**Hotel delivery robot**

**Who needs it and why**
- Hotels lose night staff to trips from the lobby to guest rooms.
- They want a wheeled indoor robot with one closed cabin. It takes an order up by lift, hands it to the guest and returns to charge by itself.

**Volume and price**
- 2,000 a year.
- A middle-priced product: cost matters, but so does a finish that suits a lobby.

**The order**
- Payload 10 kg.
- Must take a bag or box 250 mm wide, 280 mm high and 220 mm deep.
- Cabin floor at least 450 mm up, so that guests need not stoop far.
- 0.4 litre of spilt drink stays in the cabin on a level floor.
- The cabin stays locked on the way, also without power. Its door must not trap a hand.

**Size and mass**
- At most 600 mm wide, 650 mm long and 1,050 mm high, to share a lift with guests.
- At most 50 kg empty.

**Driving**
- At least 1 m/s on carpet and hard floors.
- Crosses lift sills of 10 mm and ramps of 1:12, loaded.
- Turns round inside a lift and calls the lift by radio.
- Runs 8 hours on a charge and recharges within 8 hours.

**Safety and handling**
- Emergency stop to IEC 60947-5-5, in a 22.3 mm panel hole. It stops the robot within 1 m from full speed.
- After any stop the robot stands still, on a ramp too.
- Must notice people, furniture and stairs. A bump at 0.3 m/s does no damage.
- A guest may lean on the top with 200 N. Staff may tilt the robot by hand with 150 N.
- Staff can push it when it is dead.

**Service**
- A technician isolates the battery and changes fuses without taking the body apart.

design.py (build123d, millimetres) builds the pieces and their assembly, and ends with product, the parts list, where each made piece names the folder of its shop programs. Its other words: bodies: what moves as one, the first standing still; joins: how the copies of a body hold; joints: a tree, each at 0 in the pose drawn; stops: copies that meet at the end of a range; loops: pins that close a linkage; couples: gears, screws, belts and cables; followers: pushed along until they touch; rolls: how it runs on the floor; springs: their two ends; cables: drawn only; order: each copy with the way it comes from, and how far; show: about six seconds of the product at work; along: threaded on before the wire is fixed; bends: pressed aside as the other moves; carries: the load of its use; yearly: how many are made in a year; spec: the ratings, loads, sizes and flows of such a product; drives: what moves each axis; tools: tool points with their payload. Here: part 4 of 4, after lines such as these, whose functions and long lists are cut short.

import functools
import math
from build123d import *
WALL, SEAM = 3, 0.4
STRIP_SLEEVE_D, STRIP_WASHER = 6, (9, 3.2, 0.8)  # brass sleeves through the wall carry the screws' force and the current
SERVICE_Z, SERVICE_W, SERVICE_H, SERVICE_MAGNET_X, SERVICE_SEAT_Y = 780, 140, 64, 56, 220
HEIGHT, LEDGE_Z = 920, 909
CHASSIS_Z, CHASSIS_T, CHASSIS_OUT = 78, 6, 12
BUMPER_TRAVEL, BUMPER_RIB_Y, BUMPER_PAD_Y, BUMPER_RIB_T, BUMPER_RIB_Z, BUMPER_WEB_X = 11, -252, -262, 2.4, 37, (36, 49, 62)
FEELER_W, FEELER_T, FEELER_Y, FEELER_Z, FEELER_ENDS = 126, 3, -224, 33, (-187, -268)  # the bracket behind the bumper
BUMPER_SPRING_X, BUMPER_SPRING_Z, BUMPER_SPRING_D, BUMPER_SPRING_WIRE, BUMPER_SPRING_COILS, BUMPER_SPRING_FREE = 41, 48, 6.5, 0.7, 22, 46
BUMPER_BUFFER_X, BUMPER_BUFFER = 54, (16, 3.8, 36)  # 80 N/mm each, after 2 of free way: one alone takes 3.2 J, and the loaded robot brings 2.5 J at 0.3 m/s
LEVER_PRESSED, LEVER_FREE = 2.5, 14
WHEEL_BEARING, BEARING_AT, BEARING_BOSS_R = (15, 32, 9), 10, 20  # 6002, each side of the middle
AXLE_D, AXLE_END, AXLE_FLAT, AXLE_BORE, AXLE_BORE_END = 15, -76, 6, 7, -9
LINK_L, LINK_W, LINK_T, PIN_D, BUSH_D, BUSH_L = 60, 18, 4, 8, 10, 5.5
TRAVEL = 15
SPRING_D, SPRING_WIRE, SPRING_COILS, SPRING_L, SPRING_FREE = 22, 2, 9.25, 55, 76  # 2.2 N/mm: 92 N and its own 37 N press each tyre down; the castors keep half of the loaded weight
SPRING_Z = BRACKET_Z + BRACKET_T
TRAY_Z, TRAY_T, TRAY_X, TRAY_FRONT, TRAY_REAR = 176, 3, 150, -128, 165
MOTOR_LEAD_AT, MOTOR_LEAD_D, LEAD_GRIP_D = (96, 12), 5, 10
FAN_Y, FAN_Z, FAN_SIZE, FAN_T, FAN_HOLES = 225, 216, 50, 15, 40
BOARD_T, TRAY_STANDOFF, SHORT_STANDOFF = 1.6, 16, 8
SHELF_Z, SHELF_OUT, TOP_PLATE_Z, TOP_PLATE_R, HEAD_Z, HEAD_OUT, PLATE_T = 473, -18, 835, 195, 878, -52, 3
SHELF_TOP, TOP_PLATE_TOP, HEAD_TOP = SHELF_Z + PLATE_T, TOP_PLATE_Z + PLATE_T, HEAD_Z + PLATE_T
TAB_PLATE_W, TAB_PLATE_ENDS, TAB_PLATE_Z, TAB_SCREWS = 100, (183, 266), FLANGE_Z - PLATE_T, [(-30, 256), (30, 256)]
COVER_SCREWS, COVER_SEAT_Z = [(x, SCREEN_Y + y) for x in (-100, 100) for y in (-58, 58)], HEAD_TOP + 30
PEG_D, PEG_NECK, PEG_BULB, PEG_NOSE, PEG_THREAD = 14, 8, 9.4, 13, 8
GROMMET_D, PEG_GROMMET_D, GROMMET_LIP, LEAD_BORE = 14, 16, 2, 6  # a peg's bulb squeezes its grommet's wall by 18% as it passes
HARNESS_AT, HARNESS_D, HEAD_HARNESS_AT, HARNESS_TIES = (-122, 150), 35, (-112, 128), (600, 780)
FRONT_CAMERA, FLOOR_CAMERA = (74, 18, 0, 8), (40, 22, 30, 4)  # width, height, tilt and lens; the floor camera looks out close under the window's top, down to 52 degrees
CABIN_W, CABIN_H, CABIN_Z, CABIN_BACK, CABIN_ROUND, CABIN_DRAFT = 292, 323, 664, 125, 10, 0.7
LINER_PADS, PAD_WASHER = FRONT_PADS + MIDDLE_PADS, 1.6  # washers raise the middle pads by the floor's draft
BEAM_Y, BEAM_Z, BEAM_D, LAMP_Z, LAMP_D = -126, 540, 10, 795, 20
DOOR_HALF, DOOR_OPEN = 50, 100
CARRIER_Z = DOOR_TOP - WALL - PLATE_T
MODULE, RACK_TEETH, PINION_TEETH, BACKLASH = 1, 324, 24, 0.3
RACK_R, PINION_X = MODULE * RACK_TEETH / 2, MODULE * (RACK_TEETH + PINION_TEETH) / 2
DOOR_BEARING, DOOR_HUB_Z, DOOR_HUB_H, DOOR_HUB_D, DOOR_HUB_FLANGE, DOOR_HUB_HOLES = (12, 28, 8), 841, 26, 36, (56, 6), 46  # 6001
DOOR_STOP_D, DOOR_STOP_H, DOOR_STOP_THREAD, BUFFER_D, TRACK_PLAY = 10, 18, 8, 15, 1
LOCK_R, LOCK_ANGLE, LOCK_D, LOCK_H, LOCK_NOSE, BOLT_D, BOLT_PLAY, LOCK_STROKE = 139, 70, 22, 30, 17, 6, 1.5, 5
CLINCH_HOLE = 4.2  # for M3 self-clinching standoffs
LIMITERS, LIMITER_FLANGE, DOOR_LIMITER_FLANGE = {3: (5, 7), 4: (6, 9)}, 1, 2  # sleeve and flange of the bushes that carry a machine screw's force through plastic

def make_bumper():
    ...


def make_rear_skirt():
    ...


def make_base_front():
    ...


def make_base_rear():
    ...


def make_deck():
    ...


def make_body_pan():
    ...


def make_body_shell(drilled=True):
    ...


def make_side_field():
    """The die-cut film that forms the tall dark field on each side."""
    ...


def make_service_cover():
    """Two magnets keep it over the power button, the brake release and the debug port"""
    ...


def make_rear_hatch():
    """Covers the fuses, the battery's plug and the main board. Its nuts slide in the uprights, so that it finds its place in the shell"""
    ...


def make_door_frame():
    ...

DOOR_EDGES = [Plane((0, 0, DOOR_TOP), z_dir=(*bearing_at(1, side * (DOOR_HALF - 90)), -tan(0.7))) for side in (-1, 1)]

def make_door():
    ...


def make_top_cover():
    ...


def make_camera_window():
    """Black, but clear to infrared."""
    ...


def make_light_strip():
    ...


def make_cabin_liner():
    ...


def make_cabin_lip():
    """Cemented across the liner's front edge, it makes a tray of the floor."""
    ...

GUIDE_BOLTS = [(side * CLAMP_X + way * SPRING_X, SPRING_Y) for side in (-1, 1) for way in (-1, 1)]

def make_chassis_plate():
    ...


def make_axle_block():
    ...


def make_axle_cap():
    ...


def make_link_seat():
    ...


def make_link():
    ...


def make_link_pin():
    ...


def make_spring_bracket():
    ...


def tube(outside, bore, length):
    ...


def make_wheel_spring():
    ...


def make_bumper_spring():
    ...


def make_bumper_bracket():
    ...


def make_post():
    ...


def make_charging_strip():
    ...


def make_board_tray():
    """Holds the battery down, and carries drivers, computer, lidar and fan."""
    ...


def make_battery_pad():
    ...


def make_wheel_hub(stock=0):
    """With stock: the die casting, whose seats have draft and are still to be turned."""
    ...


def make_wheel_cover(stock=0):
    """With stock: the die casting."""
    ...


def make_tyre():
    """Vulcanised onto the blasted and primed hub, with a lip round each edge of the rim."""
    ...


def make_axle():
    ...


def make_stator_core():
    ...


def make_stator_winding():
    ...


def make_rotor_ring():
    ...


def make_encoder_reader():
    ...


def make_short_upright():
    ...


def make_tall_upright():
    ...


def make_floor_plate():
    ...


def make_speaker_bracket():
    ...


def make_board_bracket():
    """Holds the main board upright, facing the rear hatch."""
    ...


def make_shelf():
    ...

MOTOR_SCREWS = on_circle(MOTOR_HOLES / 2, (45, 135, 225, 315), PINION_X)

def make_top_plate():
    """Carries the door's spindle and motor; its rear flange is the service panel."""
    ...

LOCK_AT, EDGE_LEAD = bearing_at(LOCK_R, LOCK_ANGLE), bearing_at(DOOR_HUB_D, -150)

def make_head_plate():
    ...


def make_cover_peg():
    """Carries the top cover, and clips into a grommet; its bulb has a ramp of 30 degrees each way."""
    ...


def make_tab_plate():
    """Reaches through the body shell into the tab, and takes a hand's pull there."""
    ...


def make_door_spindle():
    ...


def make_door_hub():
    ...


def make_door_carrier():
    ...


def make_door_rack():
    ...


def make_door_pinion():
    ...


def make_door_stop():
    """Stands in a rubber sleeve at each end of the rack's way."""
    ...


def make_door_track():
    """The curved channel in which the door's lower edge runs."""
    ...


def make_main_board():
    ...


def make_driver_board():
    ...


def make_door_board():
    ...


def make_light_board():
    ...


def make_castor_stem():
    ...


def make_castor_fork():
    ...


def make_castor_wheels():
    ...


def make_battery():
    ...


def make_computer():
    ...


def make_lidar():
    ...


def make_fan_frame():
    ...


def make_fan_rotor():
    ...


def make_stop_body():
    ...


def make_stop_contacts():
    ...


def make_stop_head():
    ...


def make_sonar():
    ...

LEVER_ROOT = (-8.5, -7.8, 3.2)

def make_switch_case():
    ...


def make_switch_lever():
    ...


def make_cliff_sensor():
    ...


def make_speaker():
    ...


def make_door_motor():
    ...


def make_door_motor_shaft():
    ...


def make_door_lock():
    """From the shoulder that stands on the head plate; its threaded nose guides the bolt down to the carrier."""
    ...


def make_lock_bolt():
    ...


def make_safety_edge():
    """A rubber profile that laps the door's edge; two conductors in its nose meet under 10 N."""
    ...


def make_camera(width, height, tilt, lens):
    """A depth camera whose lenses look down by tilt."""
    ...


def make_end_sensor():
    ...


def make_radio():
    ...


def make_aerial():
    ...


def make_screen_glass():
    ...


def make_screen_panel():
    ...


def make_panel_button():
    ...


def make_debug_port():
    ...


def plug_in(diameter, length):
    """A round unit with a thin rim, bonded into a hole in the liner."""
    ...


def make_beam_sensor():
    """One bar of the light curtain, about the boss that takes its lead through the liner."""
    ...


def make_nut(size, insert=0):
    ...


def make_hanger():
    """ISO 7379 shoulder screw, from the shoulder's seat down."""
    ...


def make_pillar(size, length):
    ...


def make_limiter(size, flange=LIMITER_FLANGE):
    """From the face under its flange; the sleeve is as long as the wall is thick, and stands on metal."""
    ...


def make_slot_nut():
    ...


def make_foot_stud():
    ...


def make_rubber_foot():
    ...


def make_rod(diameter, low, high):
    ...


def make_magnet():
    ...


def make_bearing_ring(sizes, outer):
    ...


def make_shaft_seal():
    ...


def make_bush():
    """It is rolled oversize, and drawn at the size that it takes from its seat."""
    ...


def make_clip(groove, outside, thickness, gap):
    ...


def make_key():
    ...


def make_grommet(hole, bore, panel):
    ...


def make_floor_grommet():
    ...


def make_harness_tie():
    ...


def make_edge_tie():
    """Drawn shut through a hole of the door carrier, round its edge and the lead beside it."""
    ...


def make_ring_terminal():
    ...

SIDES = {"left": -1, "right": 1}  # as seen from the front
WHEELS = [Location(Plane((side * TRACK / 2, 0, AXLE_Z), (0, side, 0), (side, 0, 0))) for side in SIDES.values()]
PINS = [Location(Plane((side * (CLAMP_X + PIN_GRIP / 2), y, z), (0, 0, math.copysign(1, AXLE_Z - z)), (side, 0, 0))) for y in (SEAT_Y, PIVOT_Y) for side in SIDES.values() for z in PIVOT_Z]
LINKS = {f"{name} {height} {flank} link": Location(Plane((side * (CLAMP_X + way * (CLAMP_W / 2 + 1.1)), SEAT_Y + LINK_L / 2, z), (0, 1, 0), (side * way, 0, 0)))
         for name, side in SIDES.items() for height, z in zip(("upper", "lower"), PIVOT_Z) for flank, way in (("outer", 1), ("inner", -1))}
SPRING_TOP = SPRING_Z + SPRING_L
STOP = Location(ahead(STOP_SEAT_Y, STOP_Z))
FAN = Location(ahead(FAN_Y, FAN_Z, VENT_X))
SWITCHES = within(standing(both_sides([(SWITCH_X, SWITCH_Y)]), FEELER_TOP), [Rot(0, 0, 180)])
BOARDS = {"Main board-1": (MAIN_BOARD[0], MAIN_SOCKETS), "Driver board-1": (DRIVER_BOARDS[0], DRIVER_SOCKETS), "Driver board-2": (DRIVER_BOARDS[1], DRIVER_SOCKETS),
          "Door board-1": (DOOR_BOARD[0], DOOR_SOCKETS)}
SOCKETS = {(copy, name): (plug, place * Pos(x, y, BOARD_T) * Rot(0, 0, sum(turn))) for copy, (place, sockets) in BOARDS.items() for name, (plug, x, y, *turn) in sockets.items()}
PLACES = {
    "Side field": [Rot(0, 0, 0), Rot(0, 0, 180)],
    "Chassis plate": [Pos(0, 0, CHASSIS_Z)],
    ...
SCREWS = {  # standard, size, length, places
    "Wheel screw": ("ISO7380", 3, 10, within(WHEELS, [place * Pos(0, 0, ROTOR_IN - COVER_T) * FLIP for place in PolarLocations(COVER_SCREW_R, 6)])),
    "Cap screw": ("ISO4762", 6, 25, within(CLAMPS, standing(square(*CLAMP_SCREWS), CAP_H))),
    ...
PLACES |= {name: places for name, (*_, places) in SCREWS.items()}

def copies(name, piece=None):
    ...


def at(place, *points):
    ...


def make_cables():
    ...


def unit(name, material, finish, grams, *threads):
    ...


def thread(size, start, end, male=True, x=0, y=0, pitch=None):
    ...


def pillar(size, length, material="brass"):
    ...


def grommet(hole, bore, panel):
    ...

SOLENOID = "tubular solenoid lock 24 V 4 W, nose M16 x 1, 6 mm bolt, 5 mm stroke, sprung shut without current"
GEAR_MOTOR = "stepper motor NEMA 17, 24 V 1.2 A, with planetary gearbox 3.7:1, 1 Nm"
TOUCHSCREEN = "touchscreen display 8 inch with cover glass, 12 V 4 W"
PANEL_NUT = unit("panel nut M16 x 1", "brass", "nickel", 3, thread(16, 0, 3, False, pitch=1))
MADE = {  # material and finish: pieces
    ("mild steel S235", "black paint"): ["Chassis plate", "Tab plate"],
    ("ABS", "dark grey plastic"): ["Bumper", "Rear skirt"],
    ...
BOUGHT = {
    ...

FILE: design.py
    "Beam sensor": unit("light curtain sensor bar 5 V, 15 beams 20 mm apart", "ABS", "black plastic", 22),
    "Safety edge": unit("miniature pressure-sensing safety edge sensor, 8.2 kilohm, self-adhesive", "rubber EPDM", "black rubber", 16),
    "Edge tie": unit("nylon cable tie, 2.5 wide", "PA6", "black plastic", 0.2),
    "Door lock": unit(SOLENOID, "steel", "zinc steel", 85, thread(16, 0, -LOCK_NOSE, pitch=1)),
    "Lock bolt": unit(SOLENOID, "steel", "steel", 7),
    "Lock nut": PANEL_NUT,
    "Cabin lamp": unit("LED lamp 24 V 1 W, 20 mm", "PC", "white plastic", 6),
    "Door bearing inner": {"bought": "BEARING 6001"},
    "Door bearing outer": {"bought": "BEARING 6001"},
    "Bearing spacer": unit("spacer sleeve 12.2 x 15 x 10", "steel", "zinc steel", 5),
    "Spindle circlip": unit("circlip DIN 471 12 x 1", "spring steel", "blackened steel", 0.5) | {"flexible": True},
    "Door magnet": {"bought": "MAGNET 10x3"},
    "Cover magnet": {"bought": "MAGNET 10x3"},
    "Door motor": unit(GEAR_MOTOR, "steel", "black paint", 520, *[thread(3, 0, -7, False, x - PINION_X, y) for x, y in MOTOR_SCREWS]),

    "Door motor shaft": unit(GEAR_MOTOR, "steel", "steel", 7),
    "Door buffer": unit("rubber sleeve 15 x 9.5 x 18", "rubber NR", "black rubber", 2),
    "Panel button": unit("sealed latching push button 16 mm, 36 V 2 A", "stainless steel", "steel", 14, thread(16, 0, -14, pitch=1)),
    "Release button": unit("sealed latching push button 16 mm, 4 NC, 36 V 5 A", "stainless steel", "steel", 18, thread(16, 0, -14, pitch=1)),
    "Debug port": unit("USB-C panel socket 16 mm", "PA6", "black plastic", 8, thread(16, 0, -14, pitch=1)),
    "Panel nut": PANEL_NUT,
    "Service pillar": pillar(4, 20, "steel"),
    "Head pillar": pillar(4, 40),
    "Lead grommet": grommet(GROMMET_D, LEAD_BORE, PLATE_T),
    "Peg grommet": grommet(PEG_GROMMET_D, PEG_NECK, PLATE_T),
    **dict.fromkeys(("Head standoff", "Bracket standoff"), {"bought": f"STANDOFF M3x{SHORT_STANDOFF}"}),
    "Brow standoff": {"bought": "STANDOFF M3x6"},
    "End sensor": unit("Hall sensor 5 V, flanged", "PA6", "black plastic", 3),
    "Front camera": unit("depth camera, USB 5 V 2 W", "aluminium", "black paint", 45),
    "Floor camera": unit("time-of-flight depth camera, USB 5 V 2 W, angled 30 degrees", "aluminium", "black paint", 30),
    "Lift radio": unit("LoRa radio module 5 V 0.5 W", "aluminium", "aluminium", 20),
    "Lift aerial": unit("self-adhesive flexible aerial for 470 MHz", "PET", "black plastic", 1),
    "Shell pillar": pillar(4, 15),
    "Tab pillar": pillar(4, 12),
    "Screen glass": unit(TOUCHSCREEN, "glass", "black plastic", 55),
    "Screen panel": unit(TOUCHSCREEN, "glass", "#dfe6f2 plastic", 260),
}


# ---------------------------------------------------------------- bodies, joints and joins

def every(*names):
    return [f"{name}-{k + 1}" for name in names for k in range(len(PLACES.get(name, [0])))]


def share(k, shares, *names):
    """The k-th of so many equal shares of the copies of each piece."""
    return [copy for name in names for n, copy in enumerate(every(name)) if n * shares // len(every(name)) == k]


def joined(names, hosts, how):
    """Each host takes an equal share of the copies."""
    return [[copy, host, how] for k, host in enumerate(hosts) for copy in share(k, len(hosts), *names)]


def plugs_on(copy):
    kinds = [plug for plug, _ in SOCKETS.values()]
    return [f"{plug}-{kinds[:k + 1].count(plug)}" for k, ((owner, _), plug) in enumerate(zip(SOCKETS, kinds)) if owner == copy]


def hinge(name, on, place, axis, **words):
    return {"name": name, "type": "hinge", "on": on, "moves": name, "at": list(place), "axis": axis, **words}


X, Y, Z = [1, 0, 0], [0, 1, 0], [0, 0, 1]
ABOVE, BELOW, FRONT, REAR = Z, [0, 0, -1], [0, -1, 0], Y
SWING = round(math.degrees(math.asin(TRAVEL / LINK_L)), 2)
STOP_TRAVEL = 5
PIN_SET = ("Link pin", "Pin washer", "Pin clip")

BODIES = {
    "frame": ["Chassis plate-1"],
    "door": every("Door", "Door carrier", "Door hub", "Door rack", "Door magnet", "Safety edge", "Door bearing outer", "Door screw", "Rack screw", "Carrier screw",
                  "Door limiter", "Rack limiter", "Edge tie"),
    "door pinion": every("Door pinion", "Door motor shaft", "Set screw"),
    "door lock": ["Lock bolt-1"],
    "bumper": ["Bumper-1"],
    "stop button": ["Stop head-1"],
    "fan": ["Fan rotor-1"],
    "service cover": every("Service cover", "Cover magnet"),
    **{name: share(k, len(LINKS), "Link", "Link bush") for k, name in enumerate(LINKS)}}
JOINTS = [
    hinge("door", "frame", (0, 0, CARRIER_Z), Z, range=[0, DOOR_OPEN], after={"door lock": LOCK_STROKE}),
    hinge("door pinion", "frame", (PINION_X, 0, TOP_PLATE_Z), Z),
    {"name": "door lock", "type": "slide", "on": "frame", "moves": "door lock", "at": [*LOCK_AT, HEAD_TOP], "axis": Z, "range": [0, LOCK_STROKE]},
    hinge("fan", "frame", (FAN * Pos(0, 0, FAN_T / 2)).position, Y),
    {"name": "bumper", "type": "slide", "on": "frame", "moves": "bumper", "at": [0, BUMPER_RIB_Y, BUMPER_SPRING_Z], "axis": Y, "range": [0, BUMPER_TRAVEL]},
    {"name": "service cover", "type": "slide", "on": "frame", "moves": "service cover", "at": [0, SERVICE_SEAT_Y, SERVICE_Z], "axis": Y, "range": [0, 60], "comes_out": True,
     "holds_by": ["Cover magnet-1", "Service pillar-1"]},  # it has no guide: a finger in the notch pulls it off its two magnets
    {"name": "stop button", "type": "slide", "on": "frame", "moves": "stop button", "at": list(STOP.position), "axis": Y, "range": [0, STOP_TRAVEL], "holds_by": ["Stop switch-1", "Stop head-1"]}]
DRIVES = [
    {"joint": "door", "by": ["Door motor-1", "Door motor shaft-1"], "rated": 9, "peak": 12, "speed": 40},
    {"joint": "door lock", "by": ["Door lock-1", "Lock bolt-1"], "rated": 2, "peak": 5, "speed": 100},
    {"joint": "fan", "by": ["Fan frame-1", "Fan rotor-1"], "rated": 0.001, "peak": 0.002, "speed": 27000}]
STOPS = [
    {"joint": "door", "at": 0, "between": ["Door rack-1", "Door buffer-1"]},
    {"joint": "door", "at": DOOR_OPEN, "between": ["Door rack-1", "Door buffer-2"]},
    *[{"joint": "bumper", "at": end, "between": ["Bumper-1", "Hanger-1"]} for end in (0, BUMPER_TRAVEL)]]
LOOPS, SPRINGS = [], []
for k, (name, side) in enumerate(SIDES.items()):
    links = [link for link in LINKS if link.startswith(name)]
    BODIES[f"{name} carrier"] = share(k, 2, "Axle block", "Axle cap", "Cap screw", "Spring bracket", "Bracket screw", "Axle", "Key", "Lead sleeve", "Stator core", "Stator winding", "Encoder reader",
                                      "Wheel bearing inner") + share(2 + k, 4, *PIN_SET)
    BODIES[f"{name} wheel"] = share(k, 2, "Wheel hub", "Wheel cover", "Tyre", "Rotor ring", "Encoder ring", "Shaft seal", "Wheel bearing outer", "Wheel screw")
    pivots = [at(LINKS[link], (-LINK_L / 2, 0, LINK_T / 2), (LINK_L / 2, 0, LINK_T / 2)) for link in links]
    JOINTS += [hinge(links[0], "frame", pivots[0][0], X, range=[-SWING, SWING]) | {"name": f"{name} suspension"},  # the wheel rises over a sill and hangs down over a dip
               hinge(f"{name} carrier", links[0], pivots[0][1], X, range=[-SWING, SWING]),
               *[hinge(link, "frame", ends[0], X, range=[-SWING, SWING]) for link, ends in zip(links[1:], pivots[1:])],
               hinge(f"{name} wheel", f"{name} carrier", WHEELS[k].position, X)]
    BODIES[f"{name} switch"] = [f"Switch lever-{k + 1}"]
    JOINTS.append(hinge(f"{name} switch", "frame", at(SWITCHES[k], LEVER_ROOT)[0], Z, range=[LEVER_PRESSED - LEVER_FREE, 1]))
    LOOPS += [{"between": [link, f"{name} carrier"], "at": list(ends[1]), "axis": X} for link, ends in zip(links[1:], pivots[1:])]
    DRIVES.append({"joint": f"{name} wheel", "by": share(k, 2, "Stator core", "Rotor ring"), "rated": 7, "peak": 14, "speed": 810})
    STOPS += [{"joint": f"{name} suspension", "at": end, "between": [f"Spring bracket-{k + 1}", f"{stop}-{2 * k + 1}"]} for end, stop in ((-SWING, "Droop nut"), (SWING, "Bump sleeve"))]
    SPRINGS += [{"copy": f"Wheel spring-{n + 1}", "from": [f"{name} carrier", [*GUIDE_BOLTS[n], SPRING_Z]], "to": ["frame", [*GUIDE_BOLTS[n], SPRING_TOP]]} for n in (2 * k, 2 * k + 1)]
    SPRINGS.append({"copy": f"Bumper spring-{k + 1}", "from": ["frame", [side * BUMPER_SPRING_X, FEELER_Y, BUMPER_SPRING_Z]], "to": ["bumper", [side * BUMPER_SPRING_X, BUMPER_PAD_Y, BUMPER_SPRING_Z]]})
for n, (swivel, axle) in enumerate(zip(PLACES["Castor fork"], PLACES["Castor wheels"]), 1):
    BODIES |= {f"castor swivel {n}": [f"Castor fork-{n}"], f"castor wheel {n}": [f"Castor wheels-{n}"]}
    JOINTS += [hinge(f"castor swivel {n}", "frame", (swivel * Pos(0, 0, -20)).position, Z), hinge(f"castor wheel {n}", f"castor swivel {n}", axle.position, X)]

JOINS = [
    *joined(["Tyre"], every("Wheel hub"), "overmould"),
    *joined(["Rotor ring"], every("Wheel hub"), "glue"),
    *joined(["Safety edge"], ["Door-1"], "glue"),
    *joined(["Encoder ring"], every("Wheel cover"), "glue"),
    *joined(["Encoder reader"], every("Stator core"), "glue"),
    *joined(["Shaft seal"], every("Wheel cover"), "press"),
    *joined(["Wheel bearing outer"], share(0, 2, "Wheel cover", "Wheel hub") + share(1, 2, "Wheel cover", "Wheel hub"), "press"),
    *joined(["Stator core"], every("Axle"), "press"),
    *joined(["Link bush"], every("Link"), "press"),
    *joined(["Bump sleeve"], every("Guide bolt"), "press"),
    *joined(["Door buffer"], every("Door stop"), "press"),
    *joined(["Bumper buffer"], every("Bumper stud")[2:], "press"),
    *joined(["Edge tie"], ["Door carrier-1"], "tie"),
    *joined(["Cover peg"], every("Peg grommet"), "snap"),
    *joined(["Harness tie"], ["Tall upright-3"], "clamp"),
    *joined(["Bumper stud"], ["Bumper bracket-1"], "press"),  # studs and standoffs are clinched: the sheet flows into a groove under a ribbed head
    *joined(["Tray standoff"], ["Board tray-1"], "press"),
    *joined(["Bracket standoff"], ["Board bracket-1"], "press"),
    *joined(["Head standoff", "Brow standoff"], ["Head plate-1"], "press"),
    *joined(["Battery pad"], ["Board tray-1"], "glue"),
    *[[plug, copy, "solder"] for copy in BOARDS for plug in plugs_on(copy)],
    *joined(["Deck aerial"], ["Deck-1"], "glue"),
    *joined(["Beam sensor", "Cabin lamp", "Cabin lip"], ["Cabin liner-1"], "glue"),
    *joined(["Cover magnet"], ["Service cover-1"], "glue"),
    *joined(["Lead sleeve"], every("Axle"), "glue"),  # sleeve and lead are potted in the axle with silicone, which also seals the cover's rim
    *joined(["Door bearing outer"], ["Door hub-1"], "press"),
    *joined(["Door magnet"], ["Door carrier-1"], "glue"),
    *joined(["Side field", "Door frame"], ["Body shell-1"], "glue"),
    *joined(["Light strip", "Camera window", "Lift aerial", "Screen glass"], ["Top cover-1"], "glue")]  # glass and aerial lie on adhesive tape


# ---------------------------------------------------------------- order of assembly

# In service: two screws free the rear hatch. Behind it stand all six blade fuses, the battery's plug, which isolates the pack, and every plug and screw of the main board.
# The battery slides out forward once the base front and the front stop are off. With both base halves off, the tray is open from the sides: a short key frees drivers
# and computer, the lidar drops from the deck with its pillars out, and a wheel is lifted from its clamp and drawn out over the skirt. Body and deck stay on for all this.
# The top cover pulls up after the two screws under its tab; with the hatch off, the shell then lifts after six more.

def put(what, way=None, travel=60):
    step = {"put": every(what) if isinstance(what, str) else what}
    return step | {"from": way, "travel": travel} if way else step


def fit(what, travel=45):
    """Steps in which fasteners and the like come in along their own axes."""
    steps = {}
    for copy in every(what) if isinstance(what, str) else what:
        name, number = copy.rsplit("-", 1)
        way = tuple(round(v, 3) + 0 for v in PLACES[name][int(number) - 1].z_axis.direction)
        steps.setdefault(way, put([], list(way), travel))["put"].append(copy)
    return list(steps.values())


def group(name, steps, way, travel):
    """Built aside, and then put in as one."""
    return [{"group": name, "steps": steps}, put([f"@{name}"], way, travel)]


def fitted_board(copy, way):
    return group(copy.lower(), [put([copy]), *fit(plugs_on(copy), 20)], way, 30)


def feet(name):
    return [put(list(pair), ABOVE, 45) for pair in zip(every(f"{name} stud"), every(name))]


def pinned(n):
    clip_from = [-round(v) for v in PINS[n].x_axis.direction]
    return [*fit([f"Link pin-{n + 1}"], 60), *fit([f"Pin washer-{n + 1}"], 10), put([f"Pin clip-{n + 1}"], clip_from, 20)]


def drive_steps(k, name, side):
    outside, inside, mine = [side, 0, 0], [-side, 0, 0], lambda *names: share(k, 2, *names)
    bearings = [share(2 * k + n, 4, "Wheel bearing inner", "Wheel bearing outer") for n in (0, 1)]
    steps = []
    for n in range(4 * k, 4 * k + 4):
        ways = (outside, inside) if n % 2 else (inside, outside)
        steps += group(f"link {n + 1}", [put([f"Link-{n + 1}"]), put(share(n, 8, "Link bush"), ways[0], 10)], ways[1], 20)
    steps += [*pinned(2 * k), *pinned(2 * k + 1)]
    sprung = [put(mine("Axle block")), put(mine("Spring bracket"), REAR), *fit(mine("Bracket screw")), put(mine("Wheel spring"), ABOVE)]
    for n in (2 * k + 1, 2 * k + 2):
        sprung += group(f"guide {n}", [put([f"Guide bolt-{n}"]), put([f"Spring washer-{n}"], BELOW, 110), put([f"Bump sleeve-{n}"], BELOW, 110)], ABOVE, 110)
    steps += group(f"{name} block", sprung + [put(mine("Droop nut"), BELOW)], ABOVE, 90)  # on the bench the nuts start while the springs are still slack
    steps += [*pinned(2 * k + 4), *pinned(2 * k + 5)]
    stator = [put(mine("Axle")), put(mine("Key"), ABOVE, 10), put(mine("Stator core", "Stator winding"), outside), put(mine("Encoder reader", "Lead sleeve"), inside, 70)]
    cover = [put(mine("Wheel cover")), put(bearings[0], outside, 20), put(mine("Encoder ring"), outside, 20), put(mine("Shaft seal"), inside, 20)]
    motor = [put(mine("Wheel hub")), put(mine("Tyre"), outside), put(bearings[1], inside), put(mine("Rotor ring"), inside),
             *group(f"{name} stator", stator, inside, 60), *group(f"{name} cover", cover, inside, 80), *fit(mine("Wheel screw"))]
    return steps + [*fit(mine("Guide locknut")), *group(f"{name} hub motor", motor, ABOVE, 180), put(mine("Axle cap"), ABOVE), *fit(mine("Cap screw"))]


def base_steps():
    feeler = [put("Bumper bracket"), put("Bumper stud", REAR), *fit(every("Bumper spring", "Bumper buffer")), *[put(share(k, 2, "Bumper switch", "Switch lever"), ABOVE, 20) for k in (0, 1)],
              put(["Cliff sensor-1"], ABOVE), *fit("Small screw")]
    bumper = [put("Bumper"), *group("bumper bracket", feeler, BELOW, 50)]  # on the bench, with springs and levers held in
    tray = [put("Board tray"), put("Tray standoff", BELOW, 20), put("Battery pad", BELOW, 20), put("Tray grommet", ABOVE, 20),
            *fit(every("Lidar pillar", "Deck pillar")), *fit(every("Lidar pillar screw", "Deck pillar screw"))]
    gear = [put("Computer", ABOVE), *fitted_board("Driver board-1", ABOVE), *fitted_board("Driver board-2", ABOVE),
            *fit(every("Tray screw", "Computer screw")), put(every("Fan frame", "Fan rotor"), FRONT, 20), *fit("Fan screw", 25), put("Lidar", ABOVE), *fit("Lidar screw")]
    return [put("Chassis plate"), *fit("Link seat"), *fit("Seat bolt"), *fit("Seat nut"),
            *[step for k, (name, side) in enumerate(SIDES.items()) for step in drive_steps(k, name, side)],
            *fit("Post"), *fit("Post screw"), *group("rear skirt", [put("Rear skirt"), put("Skirt sleeve", ABOVE)], BELOW, 60), put(share(1, 2, "Hanger"), BELOW),
            put("Chassis grommet", ABOVE, 20), *group("bumper", bumper, BELOW, 60), put(share(0, 2, "Hanger"), BELOW), *fit("Bumper bracket screw"),
            *[put(share(k, 4, "Castor stem", "Castor fork", "Castor wheels"), BELOW) for k in range(4)], *fit("Castor nut"),
            *fit(every("Cliff sensor")[1:]), *fit("Cliff screw"), *feet("Battery stop"), *fit("Battery rod"), *fit(share(0, 2, "Rod nut"), 110), *fit(share(1, 2, "Rod nut")), put("Battery", ABOVE, 120),
            *group("tray", tray, ABOVE, 130), *fit("Tray nut"), *gear,
            *group("deck", [put("Deck"), put("Deck aerial", BELOW, 20), *fit("Deck limiter")], ABOVE, 70), *fit("Deck screw")]  # the base's leads are plugged in first, and drawn up through its collar


def body_steps():
    frame_screws = [fit(share(k, 4, "Frame screw"), 20) for k in range(4)]
    bearings = [share(k, 2, "Door bearing inner", "Door bearing outer") for k in (0, 1)]
    floor = [put("Floor plate"), put("Floor grommet", ABOVE, 20), *fit("Short upright"), put("Hatch nut", ABOVE, 100), *frame_screws[0], put("Body pan", BELOW), *fit("Pan screw")]
    shelf = [put("Shelf"), put(["Harness grommet-1"], ABOVE, 20), *fit("Tall upright"), *frame_screws[1], *fit("Door track"), *fit("Track limiter"), *fit("Track screw"),
             *fit("Harness tie", 260), *fit("Pad washer"), *feet("Liner pad"), *fit("Pad nut")]
    carrier = [put("Door hub"), put(bearings[0], BELOW, 20), *fit("Bearing spacer"), *fit(bearings[1]), *fit("Door carrier"), *fit("Carrier screw"),
               put("Door rack", BELOW), *fit("Rack limiter"), *fit("Rack screw"), *fit("Door magnet")]
    top = [put("Top plate"), put("Door spindle", ABOVE), *fit(["Spindle screw-1"]), put(every("Door motor", "Door motor shaft"), BELOW), *fit("Gearbox screw"), *fit("Door pinion"), *fit("Set screw"),
           *fit(every("Panel button", "Release button", "Debug port", "Service pillar")), *fit("Panel nut"), *fit(every("Door stop", "Head pillar")), *fit("Top plate screw"), *fit("Door buffer"),
           *group("door carrier", carrier, ABOVE, 50), *fit("Spindle circlip")]
    crown = [put("Head plate"), put("Head standoff", BELOW, 20), put("Brow standoff", ABOVE, 20), put(["Harness grommet-2"], ABOVE, 20), *fit("Lead grommet", 20), *fit("Peg grommet", 20),
             *fitted_board("Door board-1", ABOVE), *fit(every("Light board", "End sensor", "Front camera", "Floor camera", "Lift radio")), *fit("Head screw"),
             put(every("Door lock", "Lock bolt"), ABOVE), *fit("Lock nut"), *fit(every("Shell pillar", "Tab pillar")), *fit("Shell pillar screw")]
    shell = [put("Body shell"), put("Door frame", FRONT, 130), *fit("Shell limiter"), put(["Side field-1"], X), put(["Side field-2"], [-1, 0, 0])]
    cover = [put("Top cover"), put("Camera window", FRONT), put(every("Light strip", "Lift aerial", "Cover peg"), BELOW), *fit("Peg limiter"), *fit("Peg screw"), put(every("Screen glass", "Screen panel"), ABOVE)]
    return [*group("floor", floor, ABOVE, 40), *fit("Floor screw"),
            *group("speaker", [put("Speaker bracket"), *fit("Speaker"), *fit("Speaker screw")], ABOVE, 60), *fit("Speaker bracket screw"),
            *group("board bracket", [put("Board bracket"), put("Bracket standoff", FRONT, 20)], ABOVE, 40), *fit("Board bracket screw"), *fitted_board("Main board-1", REAR), *fit("Main board screw"),
            *group("shelf", shelf, ABOVE, 40), *frame_screws[2],
            *group("cabin", [put("Cabin liner"), put("Cabin lip", ABOVE, 20), *fit(every("Beam sensor", "Cabin lamp"))], ABOVE, 360), *fit("Liner washer"), *fit("Liner screw"),
            *group("top plate", top, ABOVE, 110), *frame_screws[3],
            *group("door leaf", [put("Door"), put("Safety edge", list(-DOOR_EDGES[0].z_dir), 20), *fit("Door limiter")], ABOVE, 400), *fit("Door screw"), put("Edge tie") | {"in_place": "tied"},
            *group("head plate", crown, ABOVE, 40), *fit(every("Head plate screw") + ["Spindle screw-2"]),
            *group("body shell", shell, ABOVE, 640), put("Tab plate", REAR, 100), *fit(every("Shell screw", "Tab plate screw")), *group("top cover", cover, ABOVE, 60), *fit("Tab screw"),
            *group("service cover", [put("Service cover"), put("Cover magnet", FRONT)], REAR, 40)]


def closing_steps():
    """The base's walls and the hatch go on last, when all is wired and tried."""
    front = [put("Base front"), put(every("Stop switch", "Stop head"), FRONT, 80), *fit("Stop nut"), put("Stop contacts", REAR), *fit(every("Sonar")[:2]), *fit(share(0, 2, "Sonar nut"))]
    rear = [put("Base rear"), *fit("Charging strip"), *fit("Strip screw"), *fit("Strip sleeve"), *fit("Strip washer"), *fit("Strip nut"), *fit("Ring terminal"), *fit("Terminal nut"),
            *fit(["Sonar-3", "Dock sensor-1"]), *fit(share(1, 2, "Sonar nut"))]
    return [*group("base front", front, FRONT, 300), *group("base rear", rear, REAR, 300), *fit("Base screw"),
            *group("rear hatch", [put("Rear hatch"), *fit("Hatch limiter")], REAR, 70), *fit("Hatch screw")]


if __name__ == "__main__":
    assembly = Compound(children=[
        *copies("Chassis plate", make_chassis_plate()),  # Chassis plate
        Location() * make_bumper(),  # Bumper-1
        Location() * make_rear_skirt(),  # Rear skirt-1
        Location() * make_base_front(),  # Base front-1
        Location() * make_base_rear(),  # Base rear-1
        Location() * make_deck(),  # Deck-1
        Location() * make_body_pan(),  # Body pan-1
        Location() * make_body_shell(),  # Body shell-1
        *copies("Side field", make_side_field()),  # Side field
        Location() * make_service_cover(),  # Service cover-1
        Location() * make_rear_hatch(),  # Rear hatch-1
        Location() * make_door_frame(),  # Door frame-1
        Location() * make_door(),  # Door-1
        Location() * make_top_cover(),  # Top cover-1
        Location() * make_camera_window(),  # Camera window-1
        Location() * make_light_strip(),  # Light strip-1
        Location() * make_cabin_liner(),  # Cabin liner-1
        Location() * make_cabin_lip(),  # Cabin lip-1
        *copies("Wheel hub", make_wheel_hub()),  # Wheel hub
        *copies("Wheel cover", make_wheel_cover()),  # Wheel cover
        *copies("Tyre", make_tyre()),  # Tyre
        *copies("Axle", make_axle()),  # Axle
        *copies("Axle block", make_axle_block()),  # Axle block
        *copies("Axle cap", make_axle_cap()),  # Axle cap
        *copies("Link seat", make_link_seat()),  # Link seat
        *copies("Link", make_link()),  # Link
        *copies("Link pin", make_link_pin()),  # Link pin
        *copies("Spring bracket", make_spring_bracket()),  # Spring bracket
        *copies("Wheel spring", make_wheel_spring()),  # Wheel spring
        Location() * make_bumper_bracket(),  # Bumper bracket-1
        *copies("Bumper spring", make_bumper_spring()),  # Bumper spring
        *copies("Post", make_post()),  # Post
        *copies("Charging strip", make_charging_strip()),  # Charging strip
        *copies("Battery pad", make_battery_pad()),  # Battery pad
        Location() * make_board_tray(),  # Board tray-1
        *copies("Floor plate", make_floor_plate()),  # Floor plate
        *copies("Short upright", make_short_upright()),  # Short upright
        Location() * make_speaker_bracket(),  # Speaker bracket-1
        Location() * make_board_bracket(),  # Board bracket-1
        *copies("Shelf", make_shelf()),  # Shelf
        *copies("Tall upright", make_tall_upright()),  # Tall upright
        Location() * make_top_plate(),  # Top plate-1
        *copies("Head plate", make_head_plate()),  # Head plate
        *copies("Door spindle", make_door_spindle()),  # Door spindle
        *copies("Door hub", make_door_hub()),  # Door hub
        *copies("Cover peg", make_cover_peg()),  # Cover peg
        *copies("Tab plate", make_tab_plate()),  # Tab plate
        *copies("Door stop", make_door_stop()),  # Door stop
        *copies("Door carrier", make_door_carrier()),  # Door carrier
        *copies("Door rack", make_door_rack()),  # Door rack
        *copies("Door pinion", make_door_pinion()),  # Door pinion
        *copies("Door track", make_door_track()),  # Door track
        *copies("Main board", make_main_board()),  # Main board
        *copies("Driver board", make_driver_board()),  # Driver board
        *copies("Door board", make_door_board()),  # Door board
        *copies("Light board", make_light_board()),  # Light board
        *copies("Stator core", make_stator_core()),  # Stator core
        *copies("Stator winding", make_stator_winding()),  # Stator winding
        *copies("Rotor ring", make_rotor_ring()),  # Rotor ring
        *copies("Encoder reader", make_encoder_reader()),  # Encoder reader
        *copies("Encoder ring", tube(2 * BEARING_BOSS_R, WHEEL_BEARING[1] + 1, 2)),  # Encoder ring
        *copies("Wheel bearing inner", make_bearing_ring(WHEEL_BEARING, False)),  # Wheel bearing inner
        *copies("Wheel bearing outer", make_bearing_ring(WHEEL_BEARING, True)),  # Wheel bearing outer
        *copies("Lead sleeve", tube(AXLE_BORE - 0.1, MOTOR_LEAD_D, 60)),  # Lead sleeve
        *copies("Shaft seal", make_shaft_seal()),  # Shaft seal
        *copies("Key", make_key()),  # Key
        *copies("Link bush", make_bush()),  # Link bush
        *copies("Pin washer", tube(16, 8.4, 1.6)),  # Pin washer
        *copies("Pin clip", make_clip(6, 12, 0.7, 5.26)),  # Pin clip
        *copies("Seat nut", make_nut(6, 1.8)),  # Seat nut
        *copies("Spring washer", tube(24, 8.4, 2)),  # Spring washer
        *copies("Bump sleeve", tube(16, 7.5, SPRING_L - TRAVEL)),  # Bump sleeve
        *copies("Droop nut", make_nut(8)),  # Droop nut
        *copies("Guide locknut", make_nut(8, 2.4)),  # Guide locknut
        *copies("Castor stem", make_castor_stem()),  # Castor stem
        *copies("Castor nut", make_nut(10)),  # Castor nut
        *copies("Castor fork", make_castor_fork()),  # Castor fork
        *copies("Castor wheels", make_castor_wheels()),  # Castor wheels
        *copies("Hanger", make_hanger()),  # Hanger
        *copies("Skirt sleeve", tube(12, 6, 20)),  # Skirt sleeve
        *copies("Bumper stud", make_rod(4, 0, 25)),  # Bumper stud
        *copies("Bumper buffer", tube(*BUMPER_BUFFER)),  # Bumper buffer
        *copies("Bumper switch", make_switch_case()),  # Bumper switch
        *copies("Switch lever", make_switch_lever()),  # Switch lever
        *copies("Cliff sensor", make_cliff_sensor()),  # Cliff sensor
        *copies("Chassis grommet", make_grommet(20, 16, CHASSIS_T)),  # Chassis grommet
        *copies("Battery", make_battery()),  # Battery
        *copies("Battery stop", make_rubber_foot()),  # Battery stop
        *copies("Battery stop stud", make_foot_stud()),  # Battery stop stud
        *copies("Battery rod", make_rod(6, -110, 0)),  # Battery rod
        *copies("Rod nut", make_nut(6)),  # Rod nut
        *copies("Tray nut", make_nut(6, 1.8)),  # Tray nut
        *copies("Tray grommet", make_grommet(LEAD_GRIP_D, MOTOR_LEAD_D, TRAY_T)),  # Tray grommet
        *copies("Tray standoff", tube(CLINCH_HOLE, 3, TRAY_STANDOFF)),  # Tray standoff
        *copies("Bracket standoff", tube(CLINCH_HOLE, 3, SHORT_STANDOFF)),  # Bracket standoff
        *copies("Contact plug"),  # Contact plug
        *copies("Sensor plug"),  # Sensor plug
        *copies("Signal plug"),  # Signal plug
        *copies("Bus plug"),  # Bus plug
        *copies("Stop plug"),  # Stop plug
        *copies("Computer plug"),  # Computer plug
        *copies("Speaker plug"),  # Speaker plug
        *copies("Fan plug"),  # Fan plug
        *copies("Lamp plug"),  # Lamp plug
        *copies("Lock plug"),  # Lock plug
        *copies("Stepper plug"),  # Stepper plug
        *copies("Charge plug"),  # Charge plug
        *copies("Release plug"),  # Release plug
        *copies("Head plug"),  # Head plug
        *copies("Phase plug"),  # Phase plug
        *copies("Power plug"),  # Power plug
        *copies("Battery plug"),  # Battery plug
        *copies("Computer", make_computer()),  # Computer
        *copies("Fan frame", make_fan_frame()),  # Fan frame
        *copies("Fan rotor", make_fan_rotor()),  # Fan rotor
        *copies("Lidar pillar", make_pillar(3, 40)),  # Lidar pillar
        *copies("Lidar", make_lidar()),  # Lidar
        *copies("Deck pillar", make_pillar(4, 60)),  # Deck pillar
        *copies("Deck aerial", make_aerial()),  # Deck aerial
        *copies("Stop switch", make_stop_body()),  # Stop switch
        *copies("Stop head", make_stop_head()),  # Stop head
        *copies("Stop nut", tube(29, 22, 6)),  # Stop nut
        *copies("Stop contacts", make_stop_contacts()),  # Stop contacts
        *copies("Sonar", make_sonar()),  # Sonar
        *copies("Sonar nut", make_nut(16)),  # Sonar nut
        *copies("Dock sensor", make_sonar()),  # Dock sensor
        *copies("Strip sleeve", tube(STRIP_SLEEVE_D, 3.2, WALL)),  # Strip sleeve
        *copies("Strip washer", tube(*STRIP_WASHER)),  # Strip washer
        *copies("Ring terminal", make_ring_terminal()),  # Ring terminal
        *copies("Strip nut", make_nut(3)),  # Strip nut
        *copies("Terminal nut", make_nut(3)),  # Terminal nut
        *copies("Speaker", make_speaker()),  # Speaker
        *copies("Floor grommet", make_floor_grommet()),  # Floor grommet
        *copies("Harness grommet", make_grommet(HARNESS_D, 28, PLATE_T)),  # Harness grommet
        *copies("Harness tie", make_harness_tie()),  # Harness tie
        *copies("Liner pad", make_rubber_foot()),  # Liner pad
        *copies("Liner pad stud", make_foot_stud()),  # Liner pad stud
        *copies("Pad washer", tube(12, 6.4, PAD_WASHER)),  # Pad washer
        *copies("Pad nut", make_nut(6, 1.8)),  # Pad nut
        *copies("Liner washer", tube(12, 4.3, 1.6)),  # Liner washer
        *copies("Beam sensor", make_beam_sensor()),  # Beam sensor
        Location() * make_safety_edge(),  # Safety edge-1
        *copies("Edge tie", make_edge_tie()),  # Edge tie
        *copies("Door lock", make_door_lock()),  # Door lock
        *copies("Lock bolt", make_lock_bolt()),  # Lock bolt
        *copies("Lock nut", make_nut(16)),  # Lock nut
        *copies("Cabin lamp", plug_in(LAMP_D, 10)),  # Cabin lamp
        *copies("Door bearing inner", make_bearing_ring(DOOR_BEARING, False)),  # Door bearing inner
        *copies("Door bearing outer", make_bearing_ring(DOOR_BEARING, True)),  # Door bearing outer
        *copies("Bearing spacer", tube(15, DOOR_BEARING[0] + 0.2, DOOR_HUB_H - 2 * DOOR_BEARING[2])),  # Bearing spacer
        *copies("Spindle circlip", make_clip(11.5, 15.4, 1, 2)),  # Spindle circlip
        *copies("Door magnet", make_magnet()),  # Door magnet
        *copies("Cover magnet", make_magnet()),  # Cover magnet
        *copies("Door motor", make_door_motor()),  # Door motor
        *copies("Door motor shaft", make_door_motor_shaft()),  # Door motor shaft
        *copies("Door buffer", tube(BUFFER_D, DOOR_STOP_D - 0.5, DOOR_STOP_H)),  # Door buffer
        *copies("Panel button", make_panel_button()),  # Panel button
        *copies("Release button", make_panel_button()),  # Release button
        *copies("Debug port", make_debug_port()),  # Debug port
        *copies("Panel nut", make_nut(16)),  # Panel nut
        *copies("Service pillar", make_pillar(4, 20)),  # Service pillar
        *copies("Head pillar", make_pillar(4, 40)),  # Head pillar
        *copies("Lead grommet", make_grommet(GROMMET_D, LEAD_BORE, PLATE_T)),  # Lead grommet
        *copies("Peg grommet", make_grommet(PEG_GROMMET_D, PEG_NECK, PLATE_T)),  # Peg grommet
        *copies("Head standoff", tube(CLINCH_HOLE, 3, SHORT_STANDOFF)),  # Head standoff
        *copies("Brow standoff", tube(CLINCH_HOLE, 3, 6)),  # Brow standoff
        *copies("End sensor", make_end_sensor()),  # End sensor
        *copies("Front camera", make_camera(*FRONT_CAMERA)),  # Front camera
        *copies("Floor camera", make_camera(*FLOOR_CAMERA)),  # Floor camera
        *copies("Lift radio", make_radio()),  # Lift radio
        *copies("Lift aerial", make_aerial()),  # Lift aerial
        *copies("Shell pillar", make_pillar(4, 15)),  # Shell pillar
        *copies("Tab pillar", make_pillar(4, 12)),  # Tab pillar
        *copies("Screen glass", make_screen_glass()),  # Screen glass
        *copies("Screen panel", make_screen_panel()),  # Screen panel
        *copies("Deck limiter", make_limiter(4)),  # Deck limiter
        *copies("Shell limiter", make_limiter(4)),  # Shell limiter
        *copies("Hatch limiter", make_limiter(4)),  # Hatch limiter
        *copies("Track limiter", make_limiter(3)),  # Track limiter
        *copies("Rack limiter", make_limiter(3)),  # Rack limiter
        *copies("Peg limiter", make_limiter(3)),  # Peg limiter
        *copies("Door limiter", make_limiter(3, DOOR_LIMITER_FLANGE)),  # Door limiter
        *copies("Hatch nut", make_slot_nut()),  # Hatch nut
        *copies("Wheel screw"),  # Wheel screw
        *copies("Cap screw"),  # Cap screw
        *copies("Seat bolt"),  # Seat bolt
        *copies("Bracket screw"),  # Bracket screw
        *copies("Guide bolt"),  # Guide bolt
        *copies("Cliff screw"),  # Cliff screw
        *copies("Bumper bracket screw"),  # Bumper bracket screw
        *copies("Small screw"),  # Small screw
        *copies("Post screw"),  # Post screw
        *copies("Floor screw"),  # Floor screw
        *copies("Base screw"),  # Base screw
        *copies("Strip screw"),  # Strip screw
        *copies("Tray screw"),  # Tray screw
        *copies("Computer screw"),  # Computer screw
        *copies("Fan screw"),  # Fan screw
        *copies("Lidar screw"),  # Lidar screw
        *copies("Lidar pillar screw"),  # Lidar pillar screw
        *copies("Deck pillar screw"),  # Deck pillar screw
        *copies("Deck screw"),  # Deck screw
        *copies("Pan screw"),  # Pan screw
        *copies("Speaker screw"),  # Speaker screw
        *copies("Speaker bracket screw"),  # Speaker bracket screw
        *copies("Board bracket screw"),  # Board bracket screw
        *copies("Main board screw"),  # Main board screw
        *copies("Hatch screw"),  # Hatch screw
        *copies("Frame screw"),  # Frame screw
        *copies("Track screw"),  # Track screw
        *copies("Liner screw"),  # Liner screw
        *copies("Spindle screw"),  # Spindle screw
        *copies("Gearbox screw"),  # Gearbox screw
        *copies("Set screw"),  # Set screw
        *copies("Carrier screw"),  # Carrier screw
        *copies("Rack screw"),  # Rack screw
        *copies("Door screw"),  # Door screw
        *copies("Head screw"),  # Head screw
        *copies("Top plate screw"),  # Top plate screw
        *copies("Shell pillar screw"),  # Shell pillar screw
        *copies("Head plate screw"),  # Head plate screw
        *copies("Shell screw"),  # Shell screw
        *copies("Tab plate screw"),  # Tab plate screw
        *copies("Tab screw"),  # Tab screw
        *copies("Peg screw"),  # Peg screw
    ])

product = {
    "name": "Hotel delivery robot",
    "yearly": 2000,

    "pieces": {**{name: {"folder": name.lower().replace(" ", "_"), "material": material, "finish": finish} for (material, finish), names in MADE.items() for name in names},
               **BOUGHT, **{name: {"bought": f"{kind} {'' if kind == 'TAPPING' else 'M'}{size}x{length}"} for name, (kind, size, length, _) in SCREWS.items()}},
    "bodies": BODIES,
    "joins": JOINS,
    "joints": JOINTS,
    "loops": LOOPS,
    "stops": STOPS,
    "springs": SPRINGS,
    "followers": [{"joint": f"{name} switch", "between": [f"Switch lever-{n}", "Bumper-1"], "toward": -1} for n, name in enumerate(SIDES, 1)],
    "bends": [[buffer, "Bumper-1"] for buffer in every("Bumper buffer")],
    "couples": [{"follows": "door pinion", "drive": "door", "ratio": -RACK_TEETH / PINION_TEETH, "between": ["Door pinion-1", "Door rack-1"]}],
    "drives": DRIVES,
    "rolls": {"along": FRONT, "wheels": [["left wheel", "Tyre-1"], ["right wheel", "Tyre-2"], *[[f"castor wheel {n}", f"Castor wheels-{n}"] for n in range(1, 5)]]},
    "tools": [{"on": "Cabin liner-1", "at": [0, 0, CABIN_Z - CABIN_H / 2], "payload_kg": 10}],
    "carries": [{"on": ["Cabin liner-1"], "newtons": 100}],
    # Rails: the pack gives 25.2 V, 13 A rated and 25 A peak, to the main board by an XT60 plug, 2.5 mm2 and a 25 A fuse.
    #   It is charged through the rear strips at 29.4 V, 5 A; the main board reads their voltage and current, and stops the docking on contact.
    #   The power button switches the feed of every converter and relay coil: off, nothing draws on the pack.
    #   Drive rail, 25.2 V, 11 A rated and 22 A peak: behind two relays, each with its coil on one contact of the stop button. A third, small relay
    #   on the second contact precharges it, so either contact alone cuts it. The controller reads both contacts, and the rail behind each relay.
    #   Each driver has a 15 A fuse, an XT30 plug and 1.5 mm2; the door motor has a 3 A fuse. A diode returns braking current to the pack.
    #   All six fuses are blades in holders. They and the XT60 plug, which isolates the pack, lie behind the rear hatch.
    #   12 V, 3 A (main board): computer and screen. A second 12 V, 2 A: fan, and by the CAN cables the logic of drivers and door board while the drive rail is off.
    #   5 V, 2 A and 3.3 V (main board): sonars, cliff and dock sensors, amplifier, controller, CAN. Each driver makes its own 12, 5 and 3.3 V.
    #   5 V, 2 A and 3.3 V (door board): light board, radio, light curtain, safety edge and end sensors. 5 V USB (computer): lidar and cameras.
    # Hub motors, 5 A rated and 10 A peak, with encoders: one driver board each, by a 5 mm lead through the axle. While the drive rail is on, the drivers
    #   hold the wheels. They brake with 2.7 A each at most, 90 N in all, on a ramp too; the rear castors would lift at 100 N. Over floor that its camera has not seen, the robot keeps to 0.3 m/s,
    #   and it backs its first 150 mm at 0.05 m/s, until the castors have swung round.
    #   Without the drive rail one relay on each driver joins the phases through resistors, which stops the robot within 0.75 m, and a second then shorts them.
    #   That is drag, not a hold: loaded, on a ramp of 1:12, it creeps at 0.075 m/s to the level, so it parks and shuts down only on the level.
    #   The release button's four contacts lie in these brake circuits, by a 4.2 mm lead to each driver: pressed, it frees the wheels without power.
    # Door motor, 1.2 A: A4988 on the door board, 3 mm lead; light curtain and safety edge reverse it. The lock, 0.17 A from the same rail, opens only under current.
    #   Lock, lamp, light board, light curtain, safety edge, end sensors, radio: door board, 2.4 mm leads.
    # Stop button, bumper switches, cliff and dock sensors, sonars, fan, speaker and power button: main board, one lead each.
    # Drivers and door board take a red supply cable and a CAN cable from the main board. Each lead holds all the cores of its part.
    "cables": make_cables(),
    "order": base_steps() + body_steps() + closing_steps(),
    "show": [{"light": True, "seconds": 0.4},
             {"move": {"roll": 500, "fan": 1440}, "seconds": 2},
             {"move": {"left suspension": SWING, "right suspension": SWING}, "seconds": 0.3},
             {"move": {"left suspension": 0, "right suspension": 0}, "seconds": 0.3},
             {"move": {"door lock": LOCK_STROKE}, "seconds": 0.1},
             {"move": {"door": DOOR_OPEN}, "seconds": 2.5},
             {"move": {"door": 0}, "seconds": 2.5},
             {"move": {"door lock": 0}, "seconds": 0.1}],
    "spec": {"grams": 45000, "volts": 25.2, "watts": 60, "run_hours": 8,
             "loads": [{"on": "Tab plate-1", "newtons": 150, "way": ABOVE, "at": [0, TAB_SCREWS[0][1], TAB_PLATE_Z]},  # a hand that tilts the robot
                       {"on": "Bumper bracket-1", "newtons": 890, "way": REAR, "at": [0, FEELER_Y, BUMPER_SPRING_Z]},  # both buffers, when the loaded robot bumps at 0.3 m/s
                       {"on": "Top cover-1", "newtons": 200, "way": BELOW, "at": [*COVER_SCREWS[3], HEIGHT]}]},  # a guest who leans on it
}
